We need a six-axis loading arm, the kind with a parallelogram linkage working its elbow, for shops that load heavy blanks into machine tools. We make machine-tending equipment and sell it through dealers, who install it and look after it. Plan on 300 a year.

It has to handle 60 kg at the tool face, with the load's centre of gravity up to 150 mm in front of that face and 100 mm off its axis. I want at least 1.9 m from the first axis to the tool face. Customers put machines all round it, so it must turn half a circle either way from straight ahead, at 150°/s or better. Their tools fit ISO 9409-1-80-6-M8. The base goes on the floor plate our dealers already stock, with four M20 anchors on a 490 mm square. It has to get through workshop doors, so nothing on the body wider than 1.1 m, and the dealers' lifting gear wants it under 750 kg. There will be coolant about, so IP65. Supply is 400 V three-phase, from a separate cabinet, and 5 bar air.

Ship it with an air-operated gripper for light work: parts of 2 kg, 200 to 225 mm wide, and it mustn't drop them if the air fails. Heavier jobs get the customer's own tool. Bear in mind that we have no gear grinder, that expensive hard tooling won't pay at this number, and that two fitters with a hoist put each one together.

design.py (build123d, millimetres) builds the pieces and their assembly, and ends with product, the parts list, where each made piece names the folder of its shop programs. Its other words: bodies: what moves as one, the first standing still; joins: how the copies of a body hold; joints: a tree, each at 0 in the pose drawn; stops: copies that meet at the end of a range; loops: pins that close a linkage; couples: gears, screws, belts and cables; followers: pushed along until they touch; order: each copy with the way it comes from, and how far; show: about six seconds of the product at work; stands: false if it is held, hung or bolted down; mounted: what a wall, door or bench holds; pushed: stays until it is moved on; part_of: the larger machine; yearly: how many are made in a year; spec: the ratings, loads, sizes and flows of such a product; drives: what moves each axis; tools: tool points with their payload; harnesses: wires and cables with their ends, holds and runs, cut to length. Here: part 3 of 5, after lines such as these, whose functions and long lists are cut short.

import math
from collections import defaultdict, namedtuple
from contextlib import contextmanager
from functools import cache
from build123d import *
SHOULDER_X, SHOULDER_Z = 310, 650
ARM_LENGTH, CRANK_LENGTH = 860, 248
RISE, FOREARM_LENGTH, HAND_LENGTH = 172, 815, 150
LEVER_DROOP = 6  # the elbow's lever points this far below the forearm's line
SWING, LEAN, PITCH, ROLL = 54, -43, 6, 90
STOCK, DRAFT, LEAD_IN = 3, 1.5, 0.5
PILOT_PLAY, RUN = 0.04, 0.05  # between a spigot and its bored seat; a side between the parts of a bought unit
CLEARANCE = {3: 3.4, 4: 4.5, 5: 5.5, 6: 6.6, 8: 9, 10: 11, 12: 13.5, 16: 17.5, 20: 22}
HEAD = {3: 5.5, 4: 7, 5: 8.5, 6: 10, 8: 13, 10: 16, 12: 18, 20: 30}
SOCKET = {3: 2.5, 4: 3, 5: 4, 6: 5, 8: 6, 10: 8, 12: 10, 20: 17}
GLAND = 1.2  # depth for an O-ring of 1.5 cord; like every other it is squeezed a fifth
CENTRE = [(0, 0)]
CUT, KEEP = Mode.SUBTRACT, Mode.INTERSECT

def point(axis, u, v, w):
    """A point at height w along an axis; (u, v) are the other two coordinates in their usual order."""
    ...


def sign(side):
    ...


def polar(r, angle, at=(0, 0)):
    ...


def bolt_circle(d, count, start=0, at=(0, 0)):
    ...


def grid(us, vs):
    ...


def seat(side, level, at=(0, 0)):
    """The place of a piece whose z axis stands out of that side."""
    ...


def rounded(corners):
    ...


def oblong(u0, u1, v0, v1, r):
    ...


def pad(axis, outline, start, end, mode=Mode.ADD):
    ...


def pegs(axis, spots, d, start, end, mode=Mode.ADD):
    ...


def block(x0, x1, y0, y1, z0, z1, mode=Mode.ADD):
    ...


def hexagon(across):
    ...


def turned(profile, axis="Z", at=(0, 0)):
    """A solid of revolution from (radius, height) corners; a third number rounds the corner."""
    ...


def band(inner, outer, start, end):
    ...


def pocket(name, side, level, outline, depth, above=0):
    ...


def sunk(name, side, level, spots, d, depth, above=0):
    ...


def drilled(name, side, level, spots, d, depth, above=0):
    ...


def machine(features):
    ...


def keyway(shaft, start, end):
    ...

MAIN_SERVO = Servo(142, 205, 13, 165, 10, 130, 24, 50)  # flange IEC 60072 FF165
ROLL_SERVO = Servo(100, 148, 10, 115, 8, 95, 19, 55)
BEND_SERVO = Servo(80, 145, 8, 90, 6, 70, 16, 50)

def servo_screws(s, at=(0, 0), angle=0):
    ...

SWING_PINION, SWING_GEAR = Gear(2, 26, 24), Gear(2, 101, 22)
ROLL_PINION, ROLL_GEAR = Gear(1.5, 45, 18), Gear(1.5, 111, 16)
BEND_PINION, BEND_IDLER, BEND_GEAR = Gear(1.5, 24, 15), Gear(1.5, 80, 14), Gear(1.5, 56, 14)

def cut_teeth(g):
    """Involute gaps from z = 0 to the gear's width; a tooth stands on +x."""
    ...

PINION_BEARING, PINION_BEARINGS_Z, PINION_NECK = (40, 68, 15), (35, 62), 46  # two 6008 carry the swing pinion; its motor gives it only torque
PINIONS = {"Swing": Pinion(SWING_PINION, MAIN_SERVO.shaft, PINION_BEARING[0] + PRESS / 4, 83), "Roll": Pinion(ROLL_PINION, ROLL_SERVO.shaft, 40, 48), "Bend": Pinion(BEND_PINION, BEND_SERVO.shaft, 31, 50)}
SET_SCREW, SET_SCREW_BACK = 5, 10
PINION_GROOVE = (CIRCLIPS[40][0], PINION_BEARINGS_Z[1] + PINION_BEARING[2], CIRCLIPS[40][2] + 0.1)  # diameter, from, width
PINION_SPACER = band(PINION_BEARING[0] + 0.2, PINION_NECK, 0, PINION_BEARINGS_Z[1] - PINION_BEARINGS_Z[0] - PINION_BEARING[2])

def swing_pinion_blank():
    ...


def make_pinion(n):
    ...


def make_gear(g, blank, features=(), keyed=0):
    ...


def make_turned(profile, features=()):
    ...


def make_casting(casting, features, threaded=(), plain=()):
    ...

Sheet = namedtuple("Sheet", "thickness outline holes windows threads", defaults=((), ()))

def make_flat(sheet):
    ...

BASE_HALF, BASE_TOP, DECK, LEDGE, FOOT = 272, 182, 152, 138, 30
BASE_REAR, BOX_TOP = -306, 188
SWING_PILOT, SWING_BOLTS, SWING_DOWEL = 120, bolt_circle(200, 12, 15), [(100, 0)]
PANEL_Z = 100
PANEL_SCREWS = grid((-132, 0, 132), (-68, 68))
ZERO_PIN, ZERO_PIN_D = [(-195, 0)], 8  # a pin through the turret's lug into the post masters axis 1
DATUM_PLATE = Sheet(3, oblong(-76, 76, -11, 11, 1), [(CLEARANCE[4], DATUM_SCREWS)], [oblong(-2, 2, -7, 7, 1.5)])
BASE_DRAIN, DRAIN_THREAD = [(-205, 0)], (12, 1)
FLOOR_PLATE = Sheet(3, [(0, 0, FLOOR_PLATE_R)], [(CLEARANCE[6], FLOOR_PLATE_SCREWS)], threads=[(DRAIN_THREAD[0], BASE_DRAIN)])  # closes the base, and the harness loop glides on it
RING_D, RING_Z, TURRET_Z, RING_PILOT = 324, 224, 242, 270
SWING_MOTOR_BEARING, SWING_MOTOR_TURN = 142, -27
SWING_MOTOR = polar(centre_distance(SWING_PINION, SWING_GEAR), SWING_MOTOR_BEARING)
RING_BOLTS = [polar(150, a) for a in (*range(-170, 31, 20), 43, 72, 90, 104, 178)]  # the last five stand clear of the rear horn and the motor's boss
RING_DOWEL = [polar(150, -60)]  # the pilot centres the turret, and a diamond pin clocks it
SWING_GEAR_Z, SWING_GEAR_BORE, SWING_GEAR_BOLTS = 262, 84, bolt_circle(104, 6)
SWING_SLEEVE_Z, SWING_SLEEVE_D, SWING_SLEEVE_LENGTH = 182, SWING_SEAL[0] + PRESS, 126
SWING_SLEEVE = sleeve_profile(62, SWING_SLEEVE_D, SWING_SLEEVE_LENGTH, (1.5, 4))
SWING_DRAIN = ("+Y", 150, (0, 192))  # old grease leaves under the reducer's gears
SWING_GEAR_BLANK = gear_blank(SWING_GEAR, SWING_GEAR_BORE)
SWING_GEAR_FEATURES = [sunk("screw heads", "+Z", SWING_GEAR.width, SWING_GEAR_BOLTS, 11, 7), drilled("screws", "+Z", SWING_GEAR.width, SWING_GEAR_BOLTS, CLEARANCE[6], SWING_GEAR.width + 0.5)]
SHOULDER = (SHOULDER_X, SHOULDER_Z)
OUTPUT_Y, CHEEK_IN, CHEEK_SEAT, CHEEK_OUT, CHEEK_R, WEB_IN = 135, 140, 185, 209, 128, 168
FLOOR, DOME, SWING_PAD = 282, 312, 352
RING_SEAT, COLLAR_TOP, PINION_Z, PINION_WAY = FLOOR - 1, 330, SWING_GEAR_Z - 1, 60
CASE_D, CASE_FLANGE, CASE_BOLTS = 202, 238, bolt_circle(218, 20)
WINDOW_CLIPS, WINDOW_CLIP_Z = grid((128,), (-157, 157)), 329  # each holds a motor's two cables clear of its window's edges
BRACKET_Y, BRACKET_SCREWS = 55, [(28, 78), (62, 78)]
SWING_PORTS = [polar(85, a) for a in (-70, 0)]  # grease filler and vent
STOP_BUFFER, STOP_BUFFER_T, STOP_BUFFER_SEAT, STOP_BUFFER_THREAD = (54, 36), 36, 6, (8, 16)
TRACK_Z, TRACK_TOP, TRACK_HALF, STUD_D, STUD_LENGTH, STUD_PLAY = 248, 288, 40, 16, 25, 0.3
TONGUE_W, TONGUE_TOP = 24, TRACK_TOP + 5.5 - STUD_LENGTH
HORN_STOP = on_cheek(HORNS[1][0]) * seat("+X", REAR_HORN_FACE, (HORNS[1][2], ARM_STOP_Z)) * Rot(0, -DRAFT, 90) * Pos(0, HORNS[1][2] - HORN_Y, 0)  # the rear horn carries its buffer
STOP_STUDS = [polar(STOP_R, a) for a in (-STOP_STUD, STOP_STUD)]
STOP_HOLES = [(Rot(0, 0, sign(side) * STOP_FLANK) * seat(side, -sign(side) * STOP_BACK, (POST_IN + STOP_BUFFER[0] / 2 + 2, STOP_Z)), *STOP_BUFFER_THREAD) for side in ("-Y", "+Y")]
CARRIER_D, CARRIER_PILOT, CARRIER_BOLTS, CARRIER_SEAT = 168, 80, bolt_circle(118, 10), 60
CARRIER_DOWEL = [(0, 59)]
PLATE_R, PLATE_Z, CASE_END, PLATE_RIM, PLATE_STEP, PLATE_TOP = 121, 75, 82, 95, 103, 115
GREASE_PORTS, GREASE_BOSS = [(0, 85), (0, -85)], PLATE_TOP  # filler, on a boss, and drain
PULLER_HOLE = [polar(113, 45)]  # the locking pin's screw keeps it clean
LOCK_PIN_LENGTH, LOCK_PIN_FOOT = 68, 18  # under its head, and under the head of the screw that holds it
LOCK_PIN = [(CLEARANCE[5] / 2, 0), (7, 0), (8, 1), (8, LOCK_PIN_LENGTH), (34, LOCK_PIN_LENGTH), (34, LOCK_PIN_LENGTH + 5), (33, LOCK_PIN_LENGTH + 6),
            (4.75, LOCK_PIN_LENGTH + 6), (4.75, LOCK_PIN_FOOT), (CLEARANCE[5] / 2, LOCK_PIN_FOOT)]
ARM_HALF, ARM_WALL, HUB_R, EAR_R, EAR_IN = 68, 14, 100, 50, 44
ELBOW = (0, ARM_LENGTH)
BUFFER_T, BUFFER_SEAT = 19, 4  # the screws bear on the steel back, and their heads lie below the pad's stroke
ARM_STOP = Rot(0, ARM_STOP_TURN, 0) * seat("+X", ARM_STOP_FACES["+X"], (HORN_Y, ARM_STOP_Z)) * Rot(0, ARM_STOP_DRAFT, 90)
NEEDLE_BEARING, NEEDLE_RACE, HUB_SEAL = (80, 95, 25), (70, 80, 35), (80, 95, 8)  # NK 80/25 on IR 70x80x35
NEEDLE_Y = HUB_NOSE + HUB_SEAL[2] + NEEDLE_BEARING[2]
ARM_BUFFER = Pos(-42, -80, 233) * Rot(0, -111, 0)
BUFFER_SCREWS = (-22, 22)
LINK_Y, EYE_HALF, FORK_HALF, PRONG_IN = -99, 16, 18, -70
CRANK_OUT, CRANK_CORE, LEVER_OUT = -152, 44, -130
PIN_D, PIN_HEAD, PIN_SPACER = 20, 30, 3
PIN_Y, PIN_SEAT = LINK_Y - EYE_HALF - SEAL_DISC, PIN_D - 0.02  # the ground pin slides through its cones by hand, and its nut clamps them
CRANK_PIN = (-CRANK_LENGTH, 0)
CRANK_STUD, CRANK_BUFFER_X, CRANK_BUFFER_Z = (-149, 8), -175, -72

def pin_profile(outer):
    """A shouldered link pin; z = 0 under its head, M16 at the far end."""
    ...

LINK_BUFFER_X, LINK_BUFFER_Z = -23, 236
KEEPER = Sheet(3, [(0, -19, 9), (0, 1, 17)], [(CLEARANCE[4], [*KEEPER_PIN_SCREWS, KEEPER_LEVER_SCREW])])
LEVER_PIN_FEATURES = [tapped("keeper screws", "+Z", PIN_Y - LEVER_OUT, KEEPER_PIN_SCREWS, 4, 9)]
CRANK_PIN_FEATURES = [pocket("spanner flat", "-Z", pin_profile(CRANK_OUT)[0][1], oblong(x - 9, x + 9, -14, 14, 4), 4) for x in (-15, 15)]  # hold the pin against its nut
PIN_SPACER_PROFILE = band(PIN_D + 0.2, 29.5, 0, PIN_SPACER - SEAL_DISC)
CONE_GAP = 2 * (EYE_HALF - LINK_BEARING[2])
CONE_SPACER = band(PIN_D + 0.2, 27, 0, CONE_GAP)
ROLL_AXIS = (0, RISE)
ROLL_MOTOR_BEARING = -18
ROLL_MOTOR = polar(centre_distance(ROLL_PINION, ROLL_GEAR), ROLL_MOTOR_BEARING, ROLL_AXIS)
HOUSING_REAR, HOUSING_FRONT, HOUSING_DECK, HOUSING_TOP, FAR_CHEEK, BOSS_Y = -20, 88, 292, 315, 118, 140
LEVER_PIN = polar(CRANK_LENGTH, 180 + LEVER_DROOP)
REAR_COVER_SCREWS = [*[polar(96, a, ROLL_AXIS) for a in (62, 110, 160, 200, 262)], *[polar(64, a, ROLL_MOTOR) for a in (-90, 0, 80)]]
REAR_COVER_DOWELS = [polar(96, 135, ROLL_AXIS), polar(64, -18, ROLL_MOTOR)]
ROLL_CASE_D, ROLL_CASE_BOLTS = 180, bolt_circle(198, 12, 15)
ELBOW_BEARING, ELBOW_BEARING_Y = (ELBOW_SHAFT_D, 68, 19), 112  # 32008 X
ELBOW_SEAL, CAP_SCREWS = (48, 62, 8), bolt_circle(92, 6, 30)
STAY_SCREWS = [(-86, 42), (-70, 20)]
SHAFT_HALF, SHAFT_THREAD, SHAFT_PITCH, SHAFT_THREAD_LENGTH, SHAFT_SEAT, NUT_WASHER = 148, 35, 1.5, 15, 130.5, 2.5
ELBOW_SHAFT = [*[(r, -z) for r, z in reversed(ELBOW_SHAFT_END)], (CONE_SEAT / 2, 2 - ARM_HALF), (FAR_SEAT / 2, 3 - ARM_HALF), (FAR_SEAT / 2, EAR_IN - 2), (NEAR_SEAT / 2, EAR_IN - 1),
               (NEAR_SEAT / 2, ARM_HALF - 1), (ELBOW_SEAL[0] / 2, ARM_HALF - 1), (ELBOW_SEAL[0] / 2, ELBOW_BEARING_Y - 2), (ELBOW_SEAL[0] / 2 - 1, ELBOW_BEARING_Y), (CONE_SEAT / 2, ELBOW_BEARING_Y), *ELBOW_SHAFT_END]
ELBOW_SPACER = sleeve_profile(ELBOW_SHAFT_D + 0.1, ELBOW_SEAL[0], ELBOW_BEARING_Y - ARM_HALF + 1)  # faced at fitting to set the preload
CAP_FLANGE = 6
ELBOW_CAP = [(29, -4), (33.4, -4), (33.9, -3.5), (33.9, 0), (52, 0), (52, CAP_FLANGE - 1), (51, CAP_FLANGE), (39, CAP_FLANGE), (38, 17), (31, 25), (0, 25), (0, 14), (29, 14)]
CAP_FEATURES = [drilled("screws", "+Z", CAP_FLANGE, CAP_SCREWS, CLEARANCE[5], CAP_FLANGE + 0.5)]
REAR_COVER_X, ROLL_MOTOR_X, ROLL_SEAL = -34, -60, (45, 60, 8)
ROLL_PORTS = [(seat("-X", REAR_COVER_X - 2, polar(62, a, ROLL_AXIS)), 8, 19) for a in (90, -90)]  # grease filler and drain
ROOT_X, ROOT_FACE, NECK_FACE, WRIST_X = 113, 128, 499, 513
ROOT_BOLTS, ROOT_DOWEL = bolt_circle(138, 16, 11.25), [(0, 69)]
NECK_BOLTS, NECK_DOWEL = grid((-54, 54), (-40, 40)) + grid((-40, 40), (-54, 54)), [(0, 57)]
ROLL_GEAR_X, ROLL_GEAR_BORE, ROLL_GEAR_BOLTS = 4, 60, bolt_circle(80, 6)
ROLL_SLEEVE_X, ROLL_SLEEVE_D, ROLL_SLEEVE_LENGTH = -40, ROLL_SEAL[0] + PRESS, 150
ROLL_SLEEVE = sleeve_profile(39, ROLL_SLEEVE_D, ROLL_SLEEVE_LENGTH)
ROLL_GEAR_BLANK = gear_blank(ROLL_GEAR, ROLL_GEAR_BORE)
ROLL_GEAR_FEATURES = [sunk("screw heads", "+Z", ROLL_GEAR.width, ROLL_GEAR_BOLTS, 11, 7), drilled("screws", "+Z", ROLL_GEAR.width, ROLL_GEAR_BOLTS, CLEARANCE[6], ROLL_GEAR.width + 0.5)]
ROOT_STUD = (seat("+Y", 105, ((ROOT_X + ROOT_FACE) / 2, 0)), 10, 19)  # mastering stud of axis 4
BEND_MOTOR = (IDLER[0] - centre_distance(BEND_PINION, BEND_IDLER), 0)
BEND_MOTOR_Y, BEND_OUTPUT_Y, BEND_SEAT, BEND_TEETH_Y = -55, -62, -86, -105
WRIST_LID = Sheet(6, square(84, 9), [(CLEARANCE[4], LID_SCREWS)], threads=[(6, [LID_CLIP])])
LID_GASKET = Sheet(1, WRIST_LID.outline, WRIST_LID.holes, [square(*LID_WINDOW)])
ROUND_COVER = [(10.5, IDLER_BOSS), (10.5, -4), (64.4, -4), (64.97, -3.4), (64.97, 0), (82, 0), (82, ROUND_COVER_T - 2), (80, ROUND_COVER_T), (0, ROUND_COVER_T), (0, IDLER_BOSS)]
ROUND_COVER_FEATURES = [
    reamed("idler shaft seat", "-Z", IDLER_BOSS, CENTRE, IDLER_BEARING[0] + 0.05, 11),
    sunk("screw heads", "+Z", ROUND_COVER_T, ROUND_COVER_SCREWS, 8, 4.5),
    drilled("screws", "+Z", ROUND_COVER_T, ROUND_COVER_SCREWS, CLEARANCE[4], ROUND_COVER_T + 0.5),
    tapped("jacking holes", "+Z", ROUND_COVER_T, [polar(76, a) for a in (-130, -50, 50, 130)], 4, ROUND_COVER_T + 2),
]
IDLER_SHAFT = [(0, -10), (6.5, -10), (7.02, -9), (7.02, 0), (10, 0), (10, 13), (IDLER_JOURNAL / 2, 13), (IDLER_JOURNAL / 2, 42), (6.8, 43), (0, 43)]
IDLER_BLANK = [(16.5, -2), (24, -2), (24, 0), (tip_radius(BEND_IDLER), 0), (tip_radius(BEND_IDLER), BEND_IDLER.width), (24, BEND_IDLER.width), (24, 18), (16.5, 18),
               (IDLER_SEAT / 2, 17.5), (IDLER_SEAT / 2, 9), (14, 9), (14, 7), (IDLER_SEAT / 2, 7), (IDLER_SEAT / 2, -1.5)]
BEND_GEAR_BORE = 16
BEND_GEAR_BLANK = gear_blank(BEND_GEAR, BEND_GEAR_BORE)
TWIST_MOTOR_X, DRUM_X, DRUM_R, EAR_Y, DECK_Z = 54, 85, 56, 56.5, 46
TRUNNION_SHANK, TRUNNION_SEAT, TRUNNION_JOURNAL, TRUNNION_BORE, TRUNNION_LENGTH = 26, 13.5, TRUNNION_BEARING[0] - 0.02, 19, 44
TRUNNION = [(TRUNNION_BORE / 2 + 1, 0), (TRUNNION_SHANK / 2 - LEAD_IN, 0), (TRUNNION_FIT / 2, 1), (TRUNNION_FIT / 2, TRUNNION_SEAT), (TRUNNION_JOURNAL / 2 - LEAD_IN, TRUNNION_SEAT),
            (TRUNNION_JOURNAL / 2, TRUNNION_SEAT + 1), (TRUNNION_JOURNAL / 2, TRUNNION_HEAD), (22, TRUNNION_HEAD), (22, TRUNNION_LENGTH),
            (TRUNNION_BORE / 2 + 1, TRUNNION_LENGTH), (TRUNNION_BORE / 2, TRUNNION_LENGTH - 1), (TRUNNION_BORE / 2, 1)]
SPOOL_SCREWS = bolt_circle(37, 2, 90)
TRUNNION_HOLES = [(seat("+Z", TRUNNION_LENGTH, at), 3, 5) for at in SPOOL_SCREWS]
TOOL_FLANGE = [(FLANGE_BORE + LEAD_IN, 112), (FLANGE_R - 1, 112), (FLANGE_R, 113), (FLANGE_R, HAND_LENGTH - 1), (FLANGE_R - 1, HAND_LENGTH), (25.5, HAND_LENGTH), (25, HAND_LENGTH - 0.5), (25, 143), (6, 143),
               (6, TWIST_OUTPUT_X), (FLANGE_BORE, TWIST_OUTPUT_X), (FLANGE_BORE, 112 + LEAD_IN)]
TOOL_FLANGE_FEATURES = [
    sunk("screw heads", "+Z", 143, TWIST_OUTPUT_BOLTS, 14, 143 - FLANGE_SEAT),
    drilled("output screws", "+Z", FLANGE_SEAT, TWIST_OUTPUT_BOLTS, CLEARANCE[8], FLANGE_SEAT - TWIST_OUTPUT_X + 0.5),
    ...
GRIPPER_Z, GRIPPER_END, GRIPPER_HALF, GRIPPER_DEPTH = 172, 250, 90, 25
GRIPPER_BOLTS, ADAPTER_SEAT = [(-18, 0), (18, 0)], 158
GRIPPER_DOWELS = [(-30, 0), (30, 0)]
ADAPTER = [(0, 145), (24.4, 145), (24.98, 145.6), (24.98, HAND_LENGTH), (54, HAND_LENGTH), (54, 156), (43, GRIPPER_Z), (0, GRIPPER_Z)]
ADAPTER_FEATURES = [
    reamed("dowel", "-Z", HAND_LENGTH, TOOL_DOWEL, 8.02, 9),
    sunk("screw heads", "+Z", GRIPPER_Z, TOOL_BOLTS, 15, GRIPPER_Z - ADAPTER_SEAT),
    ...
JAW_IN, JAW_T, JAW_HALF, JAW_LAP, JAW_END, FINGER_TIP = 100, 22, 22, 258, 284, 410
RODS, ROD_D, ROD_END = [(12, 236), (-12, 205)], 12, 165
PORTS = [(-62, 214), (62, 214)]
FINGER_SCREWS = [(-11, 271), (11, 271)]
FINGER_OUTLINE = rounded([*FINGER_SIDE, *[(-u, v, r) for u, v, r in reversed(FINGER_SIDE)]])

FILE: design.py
FINGER_FEATURES = [
    pocket("lap", "-X", JAW_IN, oblong(-36, 36, JAW_LAP - 14, JAW_END, 11), JAW_T / 2),
    pocket("relief behind the pad", "-X", JAW_IN, oblong(-36, 36, 300, FINGER_TIP - 12, 11), 2),
    drilled("screws", "-X", JAW_IN + JAW_T / 2, FINGER_SCREWS, CLEARANCE[6], JAW_T / 2 + 0.5),
    sunk("screw heads", "+X", JAW_IN + JAW_T, FINGER_SCREWS, 11, 4),
]


def make_gripper_body():
    with BuildPart() as p:
        pad("X", oblong(-GRIPPER_DEPTH, GRIPPER_DEPTH, GRIPPER_Z, GRIPPER_END, 2), -GRIPPER_HALF, GRIPPER_HALF)
        pegs("X", [(s * y, z) for y, z in RODS for s in (-1, 1)], ROD_D + 2 * RUN, -GRIPPER_HALF, GRIPPER_HALF, CUT)
        pegs("X", grid((-GRIPPER_DEPTH, GRIPPER_DEPTH), (194, 226)), 3, -GRIPPER_HALF, GRIPPER_HALF, CUT)  # switch grooves
        pegs("Z", GRIPPER_BOLTS, CLEARANCE[8], GRIPPER_Z, GRIPPER_END, CUT)
        pegs("Z", GRIPPER_DOWELS, 6.02, GRIPPER_Z, GRIPPER_Z + 9, CUT)
        pegs("Z", grid((-78, 78), (-15, 15)), 6, GRIPPER_Z, GRIPPER_Z + 10, CUT)  # spare mounting holes
        pegs("Y", PORTS, 5, GRIPPER_DEPTH - 6, GRIPPER_DEPTH, CUT)
    return p.part


def make_gripper_jaw():
    with BuildPart() as p:
        pad("X", oblong(-JAW_HALF, JAW_HALF, 190, JAW_END, 2), JAW_IN, JAW_IN + JAW_T)
        block(JAW_IN + JAW_T / 2, 130, -30, 30, JAW_LAP, 300, CUT)
        pegs("X", RODS, ROD_D, -ROD_END, JAW_IN)
        pegs("X", [(-y, z) for y, z in RODS], ROD_D + 1, JAW_IN, 130, CUT)
        pegs("X", FINGER_SCREWS, 6, JAW_IN, 130, CUT)
    return p.part


def make_finger():
    with BuildPart() as p:
        pad("X", FINGER_OUTLINE, JAW_IN, JAW_IN + JAW_T)
        machine(FINGER_FEATURES)
    return p.part


# ---------------------------------------------------------------- cable brackets, connector plate and encoder board
Clamp = namedtuple("Clamp", "bore stand cap")
TRUNK_CLAMP, ARM_CLAMP, ELBOW_CLAMP = Clamp(26, 49, 25), Clamp(23, 49, 20), Clamp(23, 22, 17)
BRACKET_T, BRACKET_BEND, BRACKET_FOOT = 6, 8, (14, 78, 92)  # the foot: from x, to x, to y
BRACKET_CORNERS = [(-31.5, DOME + 58, 4), (-4, DOME + 18, 4), (150, DOME + 18, 4), (172, 566, 8), (-31.5, 566, 8)]
TRUNK_CLAMP_AT = Pos(0, 0, 400)
ARM_CLAMP_AT = Pos(128, 0, 532) * Rot(0, 62, 0)
BRACKET_WINDOW, BRACKET_SPARES, VALVE = (78, 492, 28), grid((-12,), (430, 490)), (120, 385)
VALVE_SCREWS, VALVE_T = [(-14, 0), (14, 0)], 24


def clamp_screws(c):
    return [Pos(s * (c.bore / 2 + 6), -c.cap, 0) * Rot(90, 0, 0) for s in (-1, 1)]


def clamp_holes(c, place):
    return [((place * screw).position.X, (place * screw).position.Z) for screw in clamp_screws(c)]


BRACKET_THREADS = [(6, clamp_holes(TRUNK_CLAMP, TRUNK_CLAMP_AT) + clamp_holes(ARM_CLAMP, ARM_CLAMP_AT) + BRACKET_SPARES), (4, [(VALVE[0] + u, VALVE[1]) for u, _ in VALVE_SCREWS])]


def make_turret_bracket():
    x0, x1, toe = BRACKET_FOOT
    face = BRACKET_Y - BRACKET_T
    with BuildPart() as p:
        pad("X", [(face, DOME), (toe, DOME), (toe, DOME + BRACKET_T), (BRACKET_Y, DOME + BRACKET_T), (BRACKET_Y, DOME + 20), (face, DOME + 20)], x0, x1)
        fillet(p.edges().filter_by(Axis.X).sort_by_distance((x0, BRACKET_Y, DOME + BRACKET_T))[0], BRACKET_BEND)
        fillet(p.edges().filter_by(Axis.X).sort_by_distance((x0, face, DOME))[0], BRACKET_BEND + BRACKET_T)
        pad("Y", rounded(BRACKET_CORNERS), face, BRACKET_Y)
        pegs("Z", BRACKET_SCREWS, CLEARANCE[8], DOME, DOME + BRACKET_T, CUT)
        pad("Y", [BRACKET_WINDOW], face, BRACKET_Y, CUT)
        for d, spots in BRACKET_THREADS:
            pegs("Y", spots, d, face, BRACKET_Y, CUT)
    return p.part


ELBOW_CLAMP_AT = Pos(-232, FAR_CHEEK - ELBOW_CLAMP.stand, 42) * Rot(0, -58, 0)
CABLE_STAY = Sheet(6, [(-70, 20, 11), (-86, 42, 12), (-232, 42, 30)], [(CLEARANCE[8], STAY_SCREWS)], threads=[(6, clamp_holes(ELBOW_CLAMP, ELBOW_CLAMP_AT))])

PANEL_SOCKETS = {"Power": ((-92, 0), 103, 16), "Signal": ((-4, 0), 83, 10)}  # place, screw pitch, amperes: Han 16B and 10B housings
AIR_INLETS, EARTH_STUD = [(-48, 12), (-48, 38)], (-48, -14)
BOARD, BOARD_SIZE, BOARD_T, BOARD_HOLES, STANDOFF = (74, 8), (88, 84), 1.6, grid((-39, 39), (-37, 37)), 8
ENCODER_HEADERS, SIGNAL_HEADER = dict(enumerate(grid((-19, 1, 21), (2, -13)), 1)), (-14, -30)
CELL_Y = 22
CELL_RIVETS = [(-23.2, CELL_Y + 6), (23.2, CELL_Y - 6)]  # holder of an AA cell
BATTERY_SCREWS = grid((-44, 44), (-49, 49))  # the board and its cell come out on a cover of their own, still plugged in
BATTERY_COVER = Sheet(3, oblong(-52, 52, -54, 54, 5), [(CLEARANCE[4], BATTERY_SCREWS), (CLEARANCE[3], BOARD_HOLES)])
BATTERY_WINDOW = oblong(*[middle + s * (size / 2 + 2) for middle, size in zip(BOARD, BOARD_SIZE) for s in (-1, 1)], 2)


def socket_screws(pitch):
    return grid((-16, 16), (-pitch / 2, pitch / 2))


CONNECTOR_PLATE = Sheet(
    6, oblong(-142, 142, -78, 78, 8),
    [(CLEARANCE[6], PANEL_SCREWS)],
    [oblong(u - 17.5, u + 17.5, 10.5 - pitch / 2, pitch / 2 - 10.5, 2) for (u, _), pitch, _ in PANEL_SOCKETS.values()] + [BATTERY_WINDOW],
    [(4, [(x + u, v) for (x, _), pitch, _ in PANEL_SOCKETS.values() for u, v in socket_screws(pitch)] + [(BOARD[0] + u, BOARD[1] + v) for u, v in BATTERY_SCREWS]),
     (6, [EARTH_STUD]), (14, AIR_INLETS)])


def make_encoder_board():
    return make_flat(Sheet(BOARD_T, [(-BOARD_SIZE[0] / 2 * a, -BOARD_SIZE[1] / 2 * b) for a, b in ((1, 1), (-1, 1), (-1, -1), (1, -1))], [(3.2, BOARD_HOLES), (2.6, CELL_RIVETS)]))


# ---------------------------------------------------------------- turned, hobbed and flat pieces
def make_elbow_cap():
    return make_turned(ELBOW_CAP, CAP_FEATURES)


def make_round_cover():
    return make_turned(ROUND_COVER, ROUND_COVER_FEATURES)


def make_swing_pinion():
    n, (root, start, width) = PINIONS["Swing"], PINION_GROOVE
    with BuildPart() as p:
        add(turned(swing_pinion_blank()))
        add(turned(band(root, PINION_NECK, start, start + width)), mode=CUT)
        cut_teeth(n.gear)
        keyway(n.bore, 0, n.length)
    return p.part


def make_roll_pinion():
    return make_pinion(PINIONS["Roll"])


def make_bend_pinion():
    return make_pinion(PINIONS["Bend"])


def make_swing_gear():
    return make_gear(SWING_GEAR, SWING_GEAR_BLANK, SWING_GEAR_FEATURES)


def make_roll_gear():
    return make_gear(ROLL_GEAR, ROLL_GEAR_BLANK, ROLL_GEAR_FEATURES)


def make_bend_gear():
    return make_gear(BEND_GEAR, BEND_GEAR_BLANK, keyed=BEND_GEAR_BORE)


def make_idler_gear():
    return make_gear(BEND_IDLER, IDLER_BLANK)


def make_idler_shaft():
    return make_turned(IDLER_SHAFT)


def make_elbow_shaft():
    return make_turned(ELBOW_SHAFT)


def make_elbow_spacer():
    return make_turned(ELBOW_SPACER)


def make_crank_pin():
    return make_turned(pin_profile(CRANK_OUT), CRANK_PIN_FEATURES)


def make_lever_pin():
    return make_turned(pin_profile(LEVER_OUT), LEVER_PIN_FEATURES)


def make_pin_spacer():
    return make_turned(PIN_SPACER_PROFILE)


def make_cone_spacer():
    return make_turned(CONE_SPACER)


def make_pinion_spacer():
    return make_turned(PINION_SPACER)


def make_swing_sleeve():
    return make_turned(SWING_SLEEVE)


def make_roll_sleeve():
    return make_turned(ROLL_SLEEVE)


def make_trunnion():
    return make_casting(make_turned(TRUNNION), (), TRUNNION_HOLES)


def make_locking_pin():
    return make_turned(LOCK_PIN)


def make_tool_flange():
    return make_turned(TOOL_FLANGE, TOOL_FLANGE_FEATURES)


def make_tool_adapter():
    return make_turned(ADAPTER, ADAPTER_FEATURES)


def make_cable_stay():
    return make_flat(CABLE_STAY)


def make_connector_plate():
    return make_flat(CONNECTOR_PLATE)


def make_battery_cover():
    return make_flat(BATTERY_COVER)


def make_floor_plate():
    return make_flat(FLOOR_PLATE)


def make_wrist_lid():
    return make_flat(WRIST_LID)


def make_lid_gasket():
    return make_flat(LID_GASKET)


def make_pin_keeper():
    return make_flat(KEEPER)


def make_datum_plate():
    return make_flat(DATUM_PLATE)


# ---------------------------------------------------------------- standard parts
@cache
def make_screw(d, length):
    r, c = HEAD[d] / 2, min(0.12 * d, 0.6)
    with BuildPart() as p:
        add(turned([(0, -length), (d / 2 - c, -length), (d / 2, c - length), (d / 2, 0), (r, 0), (r, 0.9 * d), (r - 0.09 * d, d), (0, d)]))
        pad("Z", hexagon(SOCKET[d]), 0.45 * d, d, CUT)
    return p.part


def make_set_screw(d, length):
    with BuildPart() as p:
        pegs("Z", CENTRE, d, -length, 0)
        pad("Z", hexagon(d / 2), -d / 2, 0, CUT)
    return p.part


def make_ring(bore, outer, width):
    return make_turned(band(bore, outer, 0, width))


def make_circlip(groove, outer, thickness):
    with BuildPart() as p:
        add(make_ring(groove, outer, thickness))
        block(0, outer, -1, 1, 0, thickness, CUT)
    return p.part


def make_dowel(d, length):
    return make_turned([(0, 0), (0.4 * d, 0), (d / 2, d / 10), (d / 2, length - d / 10), (0.4 * d, length), (0, length)])

# A diamond pin's head bears on two lands only, so that its hole may lie about 0.1 nearer to or farther from the joint's pilot or round dowel
DIAMOND_LAND, DIAMOND_WIDTH = 0.2, 0.8  # width of a land and across the relief, as shares of the diameter
DIAMOND_OVER, DIAMOND_UNDER = 0.02, 0.02  # the p6 shank over the nominal size, and the head under it


def make_diamond_pin(d, length):
    """The lower half is the shank; the head's lands lie at +y and -y."""
    relief = [(DIAMOND_LAND / 2, -0.5), (1, -0.5), (1, 0.5), (DIAMOND_LAND / 2, 0.5), (DIAMOND_WIDTH / 2, 0)]
    with BuildPart() as p:
        add(make_dowel(d + DIAMOND_OVER, length))
        add(turned(band(d - DIAMOND_UNDER, 2 * d, length / 2, length)), mode=CUT)
        for s in (-1, 1):
            pad("Z", [(s * u * d, s * v * d) for u, v in relief], length / 2, length, CUT)
    return p.part


def race(size, play):
    bore, outer, width = size
    low, high = (bore + 0.32 * (outer - bore)) / 2 + play, (bore + 0.7 * (outer - bore)) / 2 + play
    return [(low, 0), (low, width / 4 - play), (high, width / 4 - play), (high, 0.75 * width + play), (low, 0.75 * width + play), (low, width)]


def make_inner_ring(size):
    return make_turned([(size[0] / 2, size[2]), (size[0] / 2, 0), *race(size, 0)])


def make_outer_ring(size):
    bore, outer, width = size
    way, rim = race(size, RUN), (bore + 0.75 * (outer - bore)) / 2
    return make_turned([(outer / 2, width), (outer / 2, 0), (rim, 0), (rim, 0.3), (way[0][0], 0.3), *way[1:-1], (way[0][0], width - 0.3), (rim, width - 0.3), (rim, width)])


def make_lip_seal(size):
    a, b, width = size[0] / 2 - 0.2, size[1] / 2, size[2]
    return make_turned([(a + 2, width), (b, width), (b, 0), (b - 2, 0), (b - 2, width - 2), (a + 3, width - 2), (a + 2, 1), (a, 1), (a, 2)])


O_RINGS = {"Swing": (275, 3), "Shoulder": (180, 3), "Main motor": (125, 2.5), "Shoulder motor": (130, 1.5), "Roll reducer": (175, 2.5), "Roll motor": (95, 1.5), "Bend motor": (65, 2.5),
           "Bend reducer": (110, 1.5), "Round cover": (130, 1.5), "Twist reducer": (87, 1.5), "Twist motor": (50, 1.5)}  # bore, cord


def make_o_ring(bore, cord):
    with BuildPart() as p:
        Torus((bore + cord) / 2, cord / 2)
    return p.part


def make_nut(d, across, height):
    with BuildPart() as p:
        pad("Z", hexagon(across), 0, height)
        pegs("Z", CENTRE, d, 0, height, CUT)
    return p.part


def make_locknut():
    with BuildPart() as p:
        add(turned([(17.5, 0), (22, 0), (26, 2.5), (26, 8), (17.5, 8)]))
        with PolarLocations(26, 4):
            Box(4, 5, 20, mode=CUT)
    return p.part


def make_grease_fitting():
    with BuildPart() as p:
        pegs("Z", CENTRE, 8, -7, 0)
        pad("Z", hexagon(17), 0, 24)
        add(turned([(0, 0), (5.5, 0), (5.5, 16), (3, 18), (3, 21), (4, 23), (2.5, 27), (0, 27)], "Y", (0, 14)))
    return p.part


def make_grease_plug():
    with BuildPart() as p:
        add(turned([(0, -12), (8, -12), (8, 0), (10.5, 0), (10.5, 3), (0, 3)]))
        pad("Z", hexagon(8), -3, 3, CUT)
    return p.part


def make_drain_valve():
    with BuildPart() as p:
        pegs("Z", CENTRE, DRAIN_THREAD[0], -FLOOR_PLATE.thickness, 0)
        pad("Z", hexagon(17), 0, 5)
        pegs("Z", CENTRE, 6, -FLOOR_PLATE.thickness, 3.5, CUT)
        pegs("Y", [(0, 2.2)], 2, -9, 9, CUT)
    return p.part


def make_stop_stud():
    r = (STUD_D - PILOT_PLAY) / 2
    with BuildPart() as p:
        add(turned([(0, -STUD_LENGTH - 18), (6, -STUD_LENGTH - 18), (6, -STUD_LENGTH), (r, -STUD_LENGTH), (r, 0), (12, 0), (12, 10), (11, 11), (0, 11)]))
        pad("Z", hexagon(8), 5, 11, CUT)
    return p.part


def make_dust_cap():
    r = ZERO_PIN_D / 2 + 0.02
    return make_turned([(0, -8), (r - LEAD_IN, -8), (r, -7), (r, 0), (9, 0), (8, 3), (0, 3)])


# A sealing insert has one hole for each cable or hose, 0.2 under its size, and is slit to take it; its seat flattens a lip and squeezes the slits shut
SEAL_GRIP, INSERT_T, INSERT_LIP = 0.2, 14, 1.9
SWING_LEADS = [(10, bolt_circle(13.4, 3)), (8, bolt_circle(27, 3, 60)[:2]), (7.2, [polar(13, 300), *bolt_circle(34, 3)[:2]]), (5.2, [polar(16.5, a) for a in (29, 91, 149, 211)]),
               (4.9, [polar(16, a) for a in (270, 330)]), (4.2, [polar(16, 240)])]
WRIST_LEADS = [(7.2, bolt_circle(8.7, 2)), (4.9, bolt_circle(12.4, 2, 90))]
HAND_LEADS = [(4.6, [(-2.5, 0)]), (3.5, [(3, 0)])]


def make_grommet(leads, seat_d):
    """Its rim lies on z = 0; at the wrist the neck joint clamps the rim."""
    b = seat_d / 2
    with BuildPart() as p:
        add(turned([(0, -INSERT_T), (b - 2, -INSERT_T), (b + INSERT_LIP, 5 - INSERT_T), (b + INSERT_LIP, 7 - INSERT_T), (b - 1, 8 - INSERT_T), (b, 0), (b + 5.5, 0), (b + 5.5, 2.4), (b - 2, 2.4), (b - 4, 0), (0, 0)]))
        for d, spots in leads:
            pegs("Z", spots, d - SEAL_GRIP, -INSERT_T, 0, CUT)
    return p.part


LINER_Z = 6


def make_trunnion_liner():
    b = TRUNNION_BORE / 2
    with BuildPart() as p:
        add(turned([(r, LINER_Z + z) for r, z in ((0, 0), (b - 1, 0), (b + 1, 5), (b + 1, 7), (b - 0.5, 8), (b, INSERT_T), (0, INSERT_T))]))
        for d, spots in HAND_LEADS:
            pegs("Z", spots, d - SEAL_GRIP, LINER_Z, LINER_Z + INSERT_T, CUT)
    return p.part


def make_edge_grommet():
    r = BRACKET_WINDOW[2]
    return turned([(r - 3, -2.5, 2.4), (r + 4, -2.5, 2), (r + 4, 0), (r, 0), (r, BRACKET_T), (r + 4, BRACKET_T), (r + 4, BRACKET_T + 2.5, 2), (r - 3, BRACKET_T + 2.5, 2.4)])


# Motor 6's cables leave the trunnion over a spool, and coil round it like a clock spring: axis 5 bends them a little and doesn't twist them
SPOOL_R, SPOOL_FOOT, SPOOL_EYE, SPOOL_BORE, SPOOL_TURN = 25, 2.5, Pos(34, 0, 20.5), 8.2, -135


def make_cable_spool():
    with BuildPart() as eye:
        pad("Y", [(0, 0, SPOOL_BORE / 2 + 1.6), (-10, 0, 3)], -3, 3)
        pegs("Y", CENTRE, SPOOL_BORE, -3, 3, CUT)
    with BuildPart() as p:
        add(turned([(12, 0), (SPOOL_R, 0), (SPOOL_R, 9, 1), (SPOOL_R - 2.5, 9, 1), (SPOOL_R - 2.5, SPOOL_FOOT), (12, SPOOL_FOOT, 2)]))
        pad("Z", [(*polar(SPOOL_R - 3, a), 2.8) for a in (-5, 30)], 1, SPOOL_EYE.position.Z + 4)
        add(SPOOL_EYE * eye.part)
        pegs("Z", SPOOL_SCREWS, CLEARANCE[3], 0, SPOOL_FOOT, CUT)
    return p.part


def make_buffer(length, width, screws, d, height=BUFFER_T, back=BUFFER_SEAT):
    with BuildPart() as p:
        pad("Z", oblong(-length / 2, length / 2, -width / 2, width / 2, 3), 0, height)
        pegs("Z", grid(screws, (0,)), CLEARANCE[d], 0, height, CUT)
        pegs("Z", grid(screws, (0,)), HEAD[d] + 1.5, back, height, CUT)
    return p.part


def make_clamp(c):
    r = c.bore / 2
    with BuildPart() as p:
        pad("Z", oblong(-r - 13, r + 13, -c.cap, c.stand, 2), -13, 13)
        pegs("Z", CENTRE, c.bore, -13, 13, CUT)
        pegs("Y", grid((-r - 6, r + 6), (0,)), CLEARANCE[6], -c.cap, c.stand, CUT)
    return p.part


CLIP_EYE, CLIP_BORE = (18, 15), 17


def make_conduit_clip(bore=CLIP_BORE):
    with BuildPart() as p:
        pad("X", [(*CLIP_EYE, CLIP_BORE / 2 + 1.5)], -6, 6)
        pad("X", [(-7, 0), (7.5, 0), (14, 8), (12.5, 9.5), (6.5, 2), (-7, 2)], -6, 6)
        pad("X", [(*CLIP_EYE, bore / 2)], -6, 6, CUT)
        pegs("Z", CENTRE, CLEARANCE[6], 0, 2, CUT)
    return p.part


WIRE_CLIP_EYE, WIRE_CLIP_FOOT = (0, 12, 7), 4


def make_wire_clip():
    _, y, z = WIRE_CLIP_EYE
    with BuildPart() as p:
        pad("Z", oblong(-5, 5, -6, y, 2), 0, WIRE_CLIP_FOOT)
        pad("X", oblong(y - 6, y + 6, 0, z + 6, 2), -4, 4)
        pegs("X", [(y, z)], SPOOL_BORE, -5, 5, CUT)
        pegs("Z", CENTRE, CLEARANCE[4], 0, WIRE_CLIP_FOOT, CUT)
    return p.part


ELBOW_FITTING_MOUTH = (20, 0, 12)


def make_elbow_fitting(d):
    with BuildPart() as p:
        pegs("Z", CENTRE, d, -4, 0)
        pad("Z", hexagon(d + 4), 0, 5)
        pegs("Z", CENTRE, d + 4, 5, 20)
        pegs("X", [ELBOW_FITTING_MOUTH[1:]], d + 5, -3, ELBOW_FITTING_MOUTH[0])
    return p.part


def make_air_outlet():
    with BuildPart() as p:
        pegs("Z", CENTRE, 10, -7, 0)
        pad("Z", hexagon(15), 0, 16)
        pegs("Z", CENTRE, 14, 16, 34)
        pegs("X", [(0, 25)], 12, 0, 20)  # branch for a tool's hose
    return p.part


def make_air_inlet():
    with BuildPart() as p:
        pegs("Z", CENTRE, 14, -18, 14)
        pad("Z", hexagon(17), 0, 6)
        pegs("Z", CENTRE, 6, -18, 14, CUT)
    return p.part


def make_panel_socket(name):
    half = PANEL_SOCKETS[name][1] / 2
    insert = oblong(-17, 17, 11.5 - half, half - 11.5, 2)
    with BuildPart() as p:
        pad("Z", oblong(-21.5, 21.5, -half - 5, half + 5, 4), 0, 4)
        pad("Z", oblong(-21, 21, 5.5 - half, half - 5.5, 4), 4, 29)
        pad("Z", insert, -20, 0)
        pad("Z", insert, 18, 29, CUT)
        pegs("Z", socket_screws(2 * half), CLEARANCE[4], 0, 4, CUT)
    return p.part


VALVE_PORTS = {"supply": (0, -45, 11), "open": (-13, -45, 11), "shut": (13, -45, 11)}


def make_valve():
    with BuildPart() as p:
        pad("Z", oblong(-21, 21, -32, 32, 2), 0, VALVE_T)
        pad("Z", oblong(-11, 11, 30, 58, 2), 0, 22)
        pegs("Y", [(x, z) for x, _, z in VALVE_PORTS.values()], 11, -45, -30)
        pegs("Z", VALVE_SCREWS, CLEARANCE[4], 0, VALVE_T, CUT)
    return p.part


ON_BASE = Rot(0, 0, -SWING)
ON_ARM = Pos(SHOULDER_X, 0, SHOULDER_Z) * Rot(0, LEAN, 0)
ON_CRANK = Pos(SHOULDER_X, 0, SHOULDER_Z) * Rot(0, PITCH - LEVER_DROOP, 0)
ON_LINK = Pos((ON_CRANK * Pos(-CRANK_LENGTH, LINK_Y, 0)).position) * Rot(0, LEAN, 0)
ON_ELBOW = ON_ARM * Pos(0, 0, ARM_LENGTH) * Rot(0, PITCH - LEAN, 0)
ON_FOREARM = ON_ELBOW * Pos(0, 0, RISE) * Rot(ROLL, 0, 0)
ON_HAND = ON_FOREARM * Pos(FOREARM_LENGTH, 0, 0)
ON_TOOL = ON_HAND * seat("+X", 0)
ON_PANEL = ON_BASE * seat("-X", BASE_REAR, (0, PANEL_Z))


def spot(frame, x=0, y=0, z=0):
    return [round(v, 4) for v in (frame * Pos(x, y, z)).position]


def way(frame, x=0, y=0, z=1):
    return [round(v, 6) for v in ((frame * Pos(x, y, z)).position - frame.position).normalized()]


# ---------------------------------------------------------------- every copy's place and body, in the order of assembly
PLACES, BODIES, JOINS, STEPS = defaultdict(list), defaultdict(list), [], [[]]


def copy_of(piece, body, place):
    PLACES[piece].append(place)
    BODIES[body].append(f"{piece}-{len(PLACES[piece])}")
    return BODIES[body][-1]


def placed(piece, shape):
    return [place * shape for place in PLACES[piece]]


def step(copies, toward, travel):
    STEPS[-1].append({"put": copies, "from": toward, "travel": travel})


def put(piece, body, place, travel=60, toward=(0, 0, 1), pressed_in=None):
    name = copy_of(piece, body, place)
    step([name], way(place, *toward), travel)
    if pressed_in:
        JOINS.append([name, pressed_in, "press"])
    return name


def screws(piece, body, frame, spots=CENTRE, sunk_by=2):
    step([copy_of(piece, body, frame * Pos(*at)) for at in spots], way(frame), int(piece.rpartition("x")[2]) + sunk_by)


def screws_on(piece, body, frame, side, level, spots, sunk_by=2):
    for at in spots:
        screws(piece, body, frame * seat(side, level, at), sunk_by=sunk_by)


def unit(parts, place, travel, toward=1):
    step([copy_of(piece, body, place * Rot(0, 0, turn)) for piece, body, turn in parts], way(place, 0, 0, toward), travel)


def bearing(name, place, shaft, housing, travel=50):
    """shaft and housing: (body, copy) of what the inner and the outer ring are pressed on; a ring that slides on has no copy."""
    rings = [copy_of(f"{name} {ring} ring", body, place) for ring, (body, _) in (("inner", shaft), ("outer", housing))]
    step(rings, way(place), travel)
    JOINS.extend([ring, carrier, "press"] for ring, (_, carrier) in zip(rings, (shaft, housing)) if carrier)


@contextmanager
def group(name, toward, travel):
    STEPS.append([])
    yield
    steps = STEPS.pop()
    STEPS[-1].append({"group": name, "steps": steps})
    step(["@" + name], toward, travel)


def motor(size, s, body, rotor, place, turn=0, pinion=None, overhang=0):
    unit([(f"{size} servo stator", body, 0), (f"{size} servo rotor", rotor, turn), (f"{size} servo brake", body, 0), (f"{size} servo encoder", body, 0)], place, s.length)
    if pinion:
        n, on_shaft = PINIONS[pinion], place * Rot(0, 0, turn) * Pos(0, 0, -overhang)
        put(f"{pinion} pinion", rotor, on_shaft, 70, (0, 0, -1))
        put("Set screw", rotor, on_shaft * seat("-X", -n.bore / 2 - 6, (0, n.length - SET_SCREW_BACK)), 14)


def dowels(d, length, body, frame, side, level, spots, pressed_in, travel=100):
    """A joint is centred by its pilot, or by a round dowel at the second spot. A diamond pin at the first clocks it, with its lands across the line between the two."""
    foot, centre = level - sign(side) * length / 2, (spots[1:] or CENTRE)[0]
    if spots[1:]:
        put(f"Dowel {d}x{length}", body, frame * seat(side, foot, centre), travel, pressed_in=pressed_in)
    place = Plane(point(side, *spots[0], foot), point(side, *centre, 0) - point(side, *spots[0], 0), point(side, 0, 0, sign(side)))
    put(f"Diamond pin {d}x{length}", body, frame * place.location, travel, pressed_in=pressed_in)


def clamp(name, c, body, place, screw):
    put(name, body, place, 60, (0, -1, 0))
    for at in clamp_screws(c):
        screws(screw, body, place * at)


def buffer(name, body, place):
    put(name, body, place, 25)
    screws("Screw M6x16", body, place * Pos(0, 0, BUFFER_SEAT), grid(BUFFER_SCREWS, (0,)))


def stop_buffer(body, place):
    put("Swing buffer", body, place, 30)
    screws("Screw M8x20", body, place * Pos(0, 0, STOP_BUFFER_SEAT), sunk_by=STOP_BUFFER_T)


def p_clip(name, body, place, travel=30, toward=(0, 0, 1)):
    put(name, body, place, travel, toward)
    screws("Screw M6x10", body, place * Pos(0, 0, 2))


# Every screw gets threadlocker and every plug thread sealant. The flat joints that have no O-ring or gasket (carrier faces, covers, caps
# and the base's plates) are closed with a film of flange sealant, which isn't drawn
UNDER_SPIGOT, IN_GLAND = Pos(0, 0, -4), Pos(0, 0, -GLAND / 2)

# axis 1
put("Base", "base", ON_BASE)
dowels(10, 24, "base", ON_BASE, "+Z", BASE_TOP, SWING_DOWEL, "Base-1")
unit([("Swing reducer carrier", "base", -SWING), ("Swing reducer case", "turret", 0), ("Swing reducer ring", "turret", 0), ("Swing reducer input", "swing input", SWING_MOTOR_BEARING)], Pos(), 60)
screws_on("Screw M12x50", "base", ON_BASE, "-Z", DECK, SWING_BOLTS)
put("Swing sleeve", "base", Pos(0, 0, SWING_SLEEVE_Z), 100, pressed_in="Swing reducer carrier-1")
ON_SWING_GEAR = Pos(0, 0, SWING_GEAR_Z) * Rot(0, 0, SWING_MOTOR_BEARING)
put("Swing gear", "swing input", ON_SWING_GEAR, 80)
screws("Screw M6x25", "swing input", ON_SWING_GEAR * Pos(0, 0, SWING_GEAR.width - 7), SWING_GEAR_BOLTS)
put("Swing O-ring", "turret", Pos(0, 0, TURRET_Z - 1.2), 100)
dowels(10, 24, "turret", Pos(), "+Z", TURRET_Z, RING_DOWEL, "Swing reducer ring-1")
put("Port plug", "turret", seat(*SWING_DRAIN))
with group("turret", [0, 0, 1], 120):
    put("Turret", "turret", Pos())
    put("Swing seal", "turret", Pos(0, 0, 292), 90, (0, 0, -1), "Turret-1")
    put("Swing stop", "swing stop", Pos(), 60, (0, 0, -1))
    for at in STOP_STUDS:
        put("Pin washer", "swing stop", seat("+Z", TRACK_TOP, at))
        put("Friction ring", "swing stop", seat("+Z", TRACK_TOP + 3, at))
        put("Stop stud", "swing stop", seat("+Z", TONGUE_TOP + STUD_LENGTH, at), 50)
    for place, _, _ in STOP_HOLES:
        stop_buffer("swing stop", place)
screws("Red screw M10x55", "turret", Pos(0, 0, RING_SEAT), RING_BOLTS)
put("Dust cap", "turret", seat("+Z", FLOOR, ZERO_PIN[0]), 12, pressed_in="Turret-1")
put("Swing grommet", "turret", Pos(0, 0, COLLAR_TOP), pressed_in="Turret-1")
for at in SWING_PORTS:
    put("Port plug", "turret", seat("+Z", DOME, at))
ON_MOTOR = {1: seat("+Z", SWING_PAD, SWING_MOTOR) * Rot(0, 0, SWING_MOTOR_TURN)}
ROTOR_TURN = SWING_MOTOR_BEARING - SWING_MOTOR_TURN + 180 / SWING_PINION.teeth
ON_PINION = ON_MOTOR[1] * Rot(0, 0, ROTOR_TURN) * Pos(0, 0, PINION_Z - SWING_PAD)
with group("swing pinion", [0, 0, 1], 120):
    put("Swing pinion", "rotor 1", ON_PINION)
    for z, keeper in zip(PINION_BEARINGS_Z, ("Pinion spacer", "Circlip 40")):
        bearing("Pinion bearing", ON_PINION * Pos(0, 0, z), ("rotor 1", "Swing pinion-1"), ("turret", "Turret-1"))
        put(keeper, "rotor 1", ON_PINION * Pos(0, 0, z + PINION_BEARING[2]))
put("Main motor O-ring", "turret", ON_MOTOR[1] * UNDER_SPIGOT)
motor("Main", MAIN_SERVO, "turret", "rotor 1", ON_MOTOR[1], ROTOR_TURN)
screws("Bright screw M10x30", "turret", ON_MOTOR[1] * Pos(0, 0, MAIN_SERVO.flange), servo_screws(MAIN_SERVO))
stop_buffer("turret", HORN_STOP)
ON_WINDOW_CLIPS = [seat("+Z", WINDOW_CLIP_Z, at) * Rot(0, 0, -90) for at in WINDOW_CLIPS]
for place in ON_WINDOW_CLIPS:
    p_clip("Cable clip", "turret", place, 360, (0, -1, 1.2))
ON_VALVE = seat("+Y", BRACKET_Y, VALVE)
with group("bracket", [0, 0, 1], 480):
    put("Turret bracket", "turret", Pos())
    put("Edge grommet", "turret", seat("-Y", BRACKET_Y, BRACKET_WINDOW[:2]), 20)
    put("Gripper valve", "turret", ON_VALVE)
    screws("Screw M4x30", "turret", ON_VALVE * Pos(0, 0, VALVE_T), VALVE_SCREWS)
    clamp("Trunk clamp", TRUNK_CLAMP, "turret", TRUNK_CLAMP_AT, "Screw M6x80")
    clamp("Arm clamp", ARM_CLAMP, "turret", ARM_CLAMP_AT, "Screw M6x75")
screws("Screw M8x16", "turret", Pos(0, 0, DOME + BRACKET_T), BRACKET_SCREWS)

# the parallelogram is pinned together on the bench and lowered between the cheeks
with group("linkage", way(ON_ARM), 500):
    put("Upper arm", "upper arm", ON_ARM)
    buffer("Arm buffer", "upper arm", ON_ARM * ARM_BUFFER)
    stop_buffer("upper arm", ON_ARM * ARM_STOP)
    put("Needle bearing", "upper arm", ON_ARM * seat("-Y", NEEDLE_Y), pressed_in="Upper arm-1")
    put("Hub seal", "upper arm", ON_ARM * seat("-Y", NEEDLE_Y - NEEDLE_BEARING[2]), pressed_in="Upper arm-1")
    with group("crank", [0, -1, 0], 60):
        put("Crank", "crank", ON_CRANK)
        put("Needle race", "crank", ON_CRANK * seat("+Y", NEEDLE_Y - NEEDLE_RACE[2]), pressed_in="Crank-1")
    buffer("Buffer", "crank", ON_CRANK * seat("-Z", CRANK_BUFFER_Z, (CRANK_BUFFER_X, LINK_Y)))
    screws_on("Screw M8x12", "crank", ON_CRANK, "-Y", CRANK_OUT - 6, [CRANK_STUD])
    put("Elbow housing", "elbow", ON_ELBOW, 200, (-1, 0, 2))
    put("Elbow shaft", "upper arm", ON_ARM * seat("-Y", 0, ELBOW), 300, pressed_in="Upper arm-1")
    put("Elbow spacer", "upper arm", ON_ELBOW * seat("+Y", ARM_HALF - 1), 90)
    for side in ("-Y", "+Y"):
        on_side = ON_ELBOW * seat(side, 0)
        put("Elbow seal", "elbow", on_side * Pos(0, 0, ELBOW_BEARING_Y - 4) * Rot(180, 0, 0), 60, (0, 0, -1), "Elbow housing-1")
        bearing("Elbow bearing", on_side * Pos(0, 0, ELBOW_BEARING_Y), ("upper arm", None), ("elbow", "Elbow housing-1"))
        put("Nut washer", "upper arm", on_side * Pos(0, 0, ELBOW_BEARING_Y + ELBOW_BEARING[2]), 20)
        put("Locknut", "upper arm", on_side * Pos(0, 0, ELBOW_BEARING_Y + ELBOW_BEARING[2] + NUT_WASHER), 20)
        put("Elbow cap", "elbow", on_side * Pos(0, 0, BOSS_Y), 20)
        screws("Red screw M5x16", "elbow", on_side * Pos(0, 0, BOSS_Y + CAP_FLANGE), CAP_SCREWS)
    LINK_ENDS = [("Crank pin", "crank", ON_CRANK, CRANK_PIN, (0, 0)), ("Lever pin", "elbow", ON_ELBOW, LEVER_PIN, ELBOW)]
    for pin, body, frame, at, eye in LINK_ENDS:
        put("Pin spacer", body, frame * seat("-Y", LINK_Y + EYE_HALF + PIN_SPACER, at), 80)
    with group("link", [-1, 0, 0], 200):
        put("Link", "link", ON_LINK)
        buffer("Buffer", "link", ON_LINK * seat("+X", LINK_BUFFER_X, (0, LINK_BUFFER_Z)) * Rot(0, 0, 90))
        for pin, body, frame, at, eye in LINK_ENDS:
            for side in ("-Y", "+Y"):
                bearing("Link bearing", ON_LINK * seat(side, sign(side) * CONE_GAP / 2, eye), (body, None), ("link", "Link-1"))
                put("Sealing disc", body, ON_LINK * seat(side, sign(side) * EYE_HALF, eye))
                if side == "-Y":
                    put("Cone spacer", body, ON_LINK * seat("+Y", -CONE_GAP / 2, eye))
    for pin, body, frame, at, eye in LINK_ENDS:
        put(pin, body, frame * seat("-Y", PIN_Y, at), 110)
    ON_KEEPER = ON_ELBOW * seat("-Y", LEVER_OUT, LEVER_PIN)
    put("Pin keeper", "elbow", ON_KEEPER)
    screws("Red screw M4x10", "elbow", ON_KEEPER * Pos(0, 0, KEEPER.thickness), KEEPER.holes[0][1])
    for pin, body, frame, at, eye in LINK_ENDS:
        put("Pin washer", body, frame * seat("+Y", PRONG_IN, at), 25)
        put("Pin nut", body, frame * seat("+Y", PRONG_IN + 3, at), 22)

# axes 2 and 3: each reducer is bolted to its link first, and its case is screwed tight where the needle bearing has centred it
for axis, side, link in ((2, "+Y", "upper arm"), (3, "-Y", "crank")):
    on_side = seat(side, sign(side) * OUTPUT_Y, SHOULDER) * Rot(0, 0, 180 if side == "+Y" else 0)
    turn = LEAN if side == "+Y" else LEVER_DROOP - PITCH
    dowels(10, 24, link, on_side * Rot(0, 0, turn), "+Z", 0, CARRIER_DOWEL, f"{link.capitalize()}-1")
    unit([("Shoulder reducer case", "turret", 0), ("Shoulder reducer carrier", link, turn), ("Shoulder reducer input", f"rotor {axis}", 0)], on_side, 100)
    screws("Screw M12x80", link, on_side * Rot(0, 0, turn) * Pos(0, 0, CARRIER_SEAT), CARRIER_BOLTS)
    put("Shoulder O-ring", "turret", on_side * Pos(0, 0, CASE_END - 1))
    put("Motor plate", "turret", on_side)
    screws("Red screw M8x65", "turret", on_side * Pos(0, 0, PLATE_RIM), CASE_BOLTS)
    put("Grease fitting", "turret", on_side * Pos(*GREASE_PORTS[0], GREASE_BOSS), 30)
    put("Port plug", "turret", on_side * Pos(*GREASE_PORTS[1], PLATE_STEP), 40)
    ON_MOTOR[axis] = on_side * Pos(0, 0, PLATE_TOP)
    put("Shoulder motor O-ring", "turret", ON_MOTOR[axis] * IN_GLAND)
    motor("Main", MAIN_SERVO, "turret", f"rotor {axis}", ON_MOTOR[axis])
    screws("Bright screw M10x30", "turret", ON_MOTOR[axis] * Pos(0, 0, MAIN_SERVO.flange), servo_screws(MAIN_SERVO))
    put("Locking pin", "turret", on_side * Pos(*PULLER_HOLE[0], PLATE_RIM), 240)
    screws("Red screw M5x30", "turret", on_side * Pos(0, 0, PLATE_RIM + LOCK_PIN_FOOT), PULLER_HOLE, LOCK_PIN_LENGTH)

# axis 4
ON_ROLL = ON_ELBOW * seat("+X", 0, ROLL_AXIS)
ON_ROLL_GEAR = ON_ROLL * Rot(0, 0, ROLL_MOTOR_BEARING) * Pos(0, 0, ROLL_GEAR_X) * Rot(180, 0, 0)
put("Roll reducer O-ring", "elbow", ON_ROLL * Pos(0, 0, 44))
unit([("Roll reducer case", "elbow", 0), ("Roll reducer carrier", "forearm", ROLL), ("Roll reducer input", "roll input", ROLL_MOTOR_BEARING)], ON_ROLL, 100)
screws("Screw M8x30", "elbow", ON_ROLL * Pos(0, 0, 100), ROLL_CASE_BOLTS)
put("Roll gear", "roll input", ON_ROLL_GEAR)
screws("Screw M6x20", "roll input", ON_ROLL_GEAR * Pos(0, 0, ROLL_GEAR.width - 7), ROLL_GEAR_BOLTS)
put("Roll sleeve", "forearm", ON_ROLL * Pos(0, 0, ROLL_SLEEVE_X), 150, (0, 0, -1), "Roll reducer carrier-1")
dowels(8, 18, "elbow", ON_ELBOW, "-X", HOUSING_REAR + 1, REAR_COVER_DOWELS, "Elbow housing-1", 30)
ON_MOTOR[4] = ON_ELBOW * seat("-X", ROLL_MOTOR_X, ROLL_MOTOR)
put("Rear cover", "elbow", ON_ELBOW, 60, (-1, 0, 0))
put("Roll seal", "elbow", ON_ELBOW * seat("-X", REAR_COVER_X - 2 + ROLL_SEAL[2], ROLL_AXIS), pressed_in="Rear cover-1")
screws_on("Red screw M8x30", "elbow", ON_ELBOW, "-X", REAR_COVER_X, REAR_COVER_SCREWS)
for place, _, _ in ROLL_PORTS:
    put("Port plug", "elbow", ON_ELBOW * place)
put("Roll motor O-ring", "elbow", ON_MOTOR[4] * IN_GLAND)
with group("roll drive", way(ON_MOTOR[4]), 90):
    motor("Roll", ROLL_SERVO, "elbow", "rotor 4", ON_MOTOR[4], -ROLL_MOTOR_BEARING, "Roll", ROLL_GEAR_X + 1 - ROLL_MOTOR_X)
screws("Screw M8x25", "elbow", ON_MOTOR[4] * Pos(0, 0, ROLL_SERVO.flange), servo_screws(ROLL_SERVO))
put("Cable stay", "elbow", ON_ELBOW * seat("-Y", FAR_CHEEK + CABLE_STAY.thickness), 80, (0, 0, -1))
screws_on("Screw M8x20", "elbow", ON_ELBOW, "+Y", FAR_CHEEK + CABLE_STAY.thickness, STAY_SCREWS)
clamp("Elbow clamp", ELBOW_CLAMP, "elbow", ON_ELBOW * ELBOW_CLAMP_AT, "Screw M6x45")
dowels(6, 16, "forearm", ON_FOREARM, "+X", ROOT_X, ROOT_DOWEL, "Roll reducer carrier-1")
put("Forearm", "forearm", ON_FOREARM, 40, (1, 0, 0))
screws_on("Red screw M8x30", "forearm", ON_FOREARM, "+X", ROOT_FACE, ROOT_BOLTS)
screws("Red screw M10x16", "forearm", ON_FOREARM * ROOT_STUD[0])
dowels(6, 16, "forearm", ON_FOREARM, "+X", WRIST_X, NECK_DOWEL, "Forearm-1")
put("Wrist grommet", "forearm", ON_FOREARM * seat("+X", WRIST_X + 4), pressed_in="Forearm-1")

# axes 5 and 6
put("Wrist housing", "forearm", ON_FOREARM, 40, (1, 0, 0))
screws_on("Red screw M8x30", "forearm", ON_FOREARM, "-X", NECK_FACE, NECK_BOLTS)
ON_MOTOR[5] = ON_FOREARM * seat("+Y", BEND_MOTOR_Y, BEND_MOTOR)
put("Bend motor O-ring", "forearm", ON_MOTOR[5] * UNDER_SPIGOT, 180)
with group("bend drive", way(ON_MOTOR[5]), 230):
    motor("Bend", BEND_SERVO, "forearm", "rotor 5", ON_MOTOR[5], 0, "Bend", BEND_MOTOR_Y - BEND_TEETH_Y + BEND_PINION.width - 0.5)
screws("Screw M6x20", "forearm", ON_MOTOR[5] * Pos(0, 0, BEND_SERVO.flange), servo_screws(BEND_SERVO))
ON_MOTOR[6] = ON_HAND * seat("-X", TWIST_MOTOR_X)
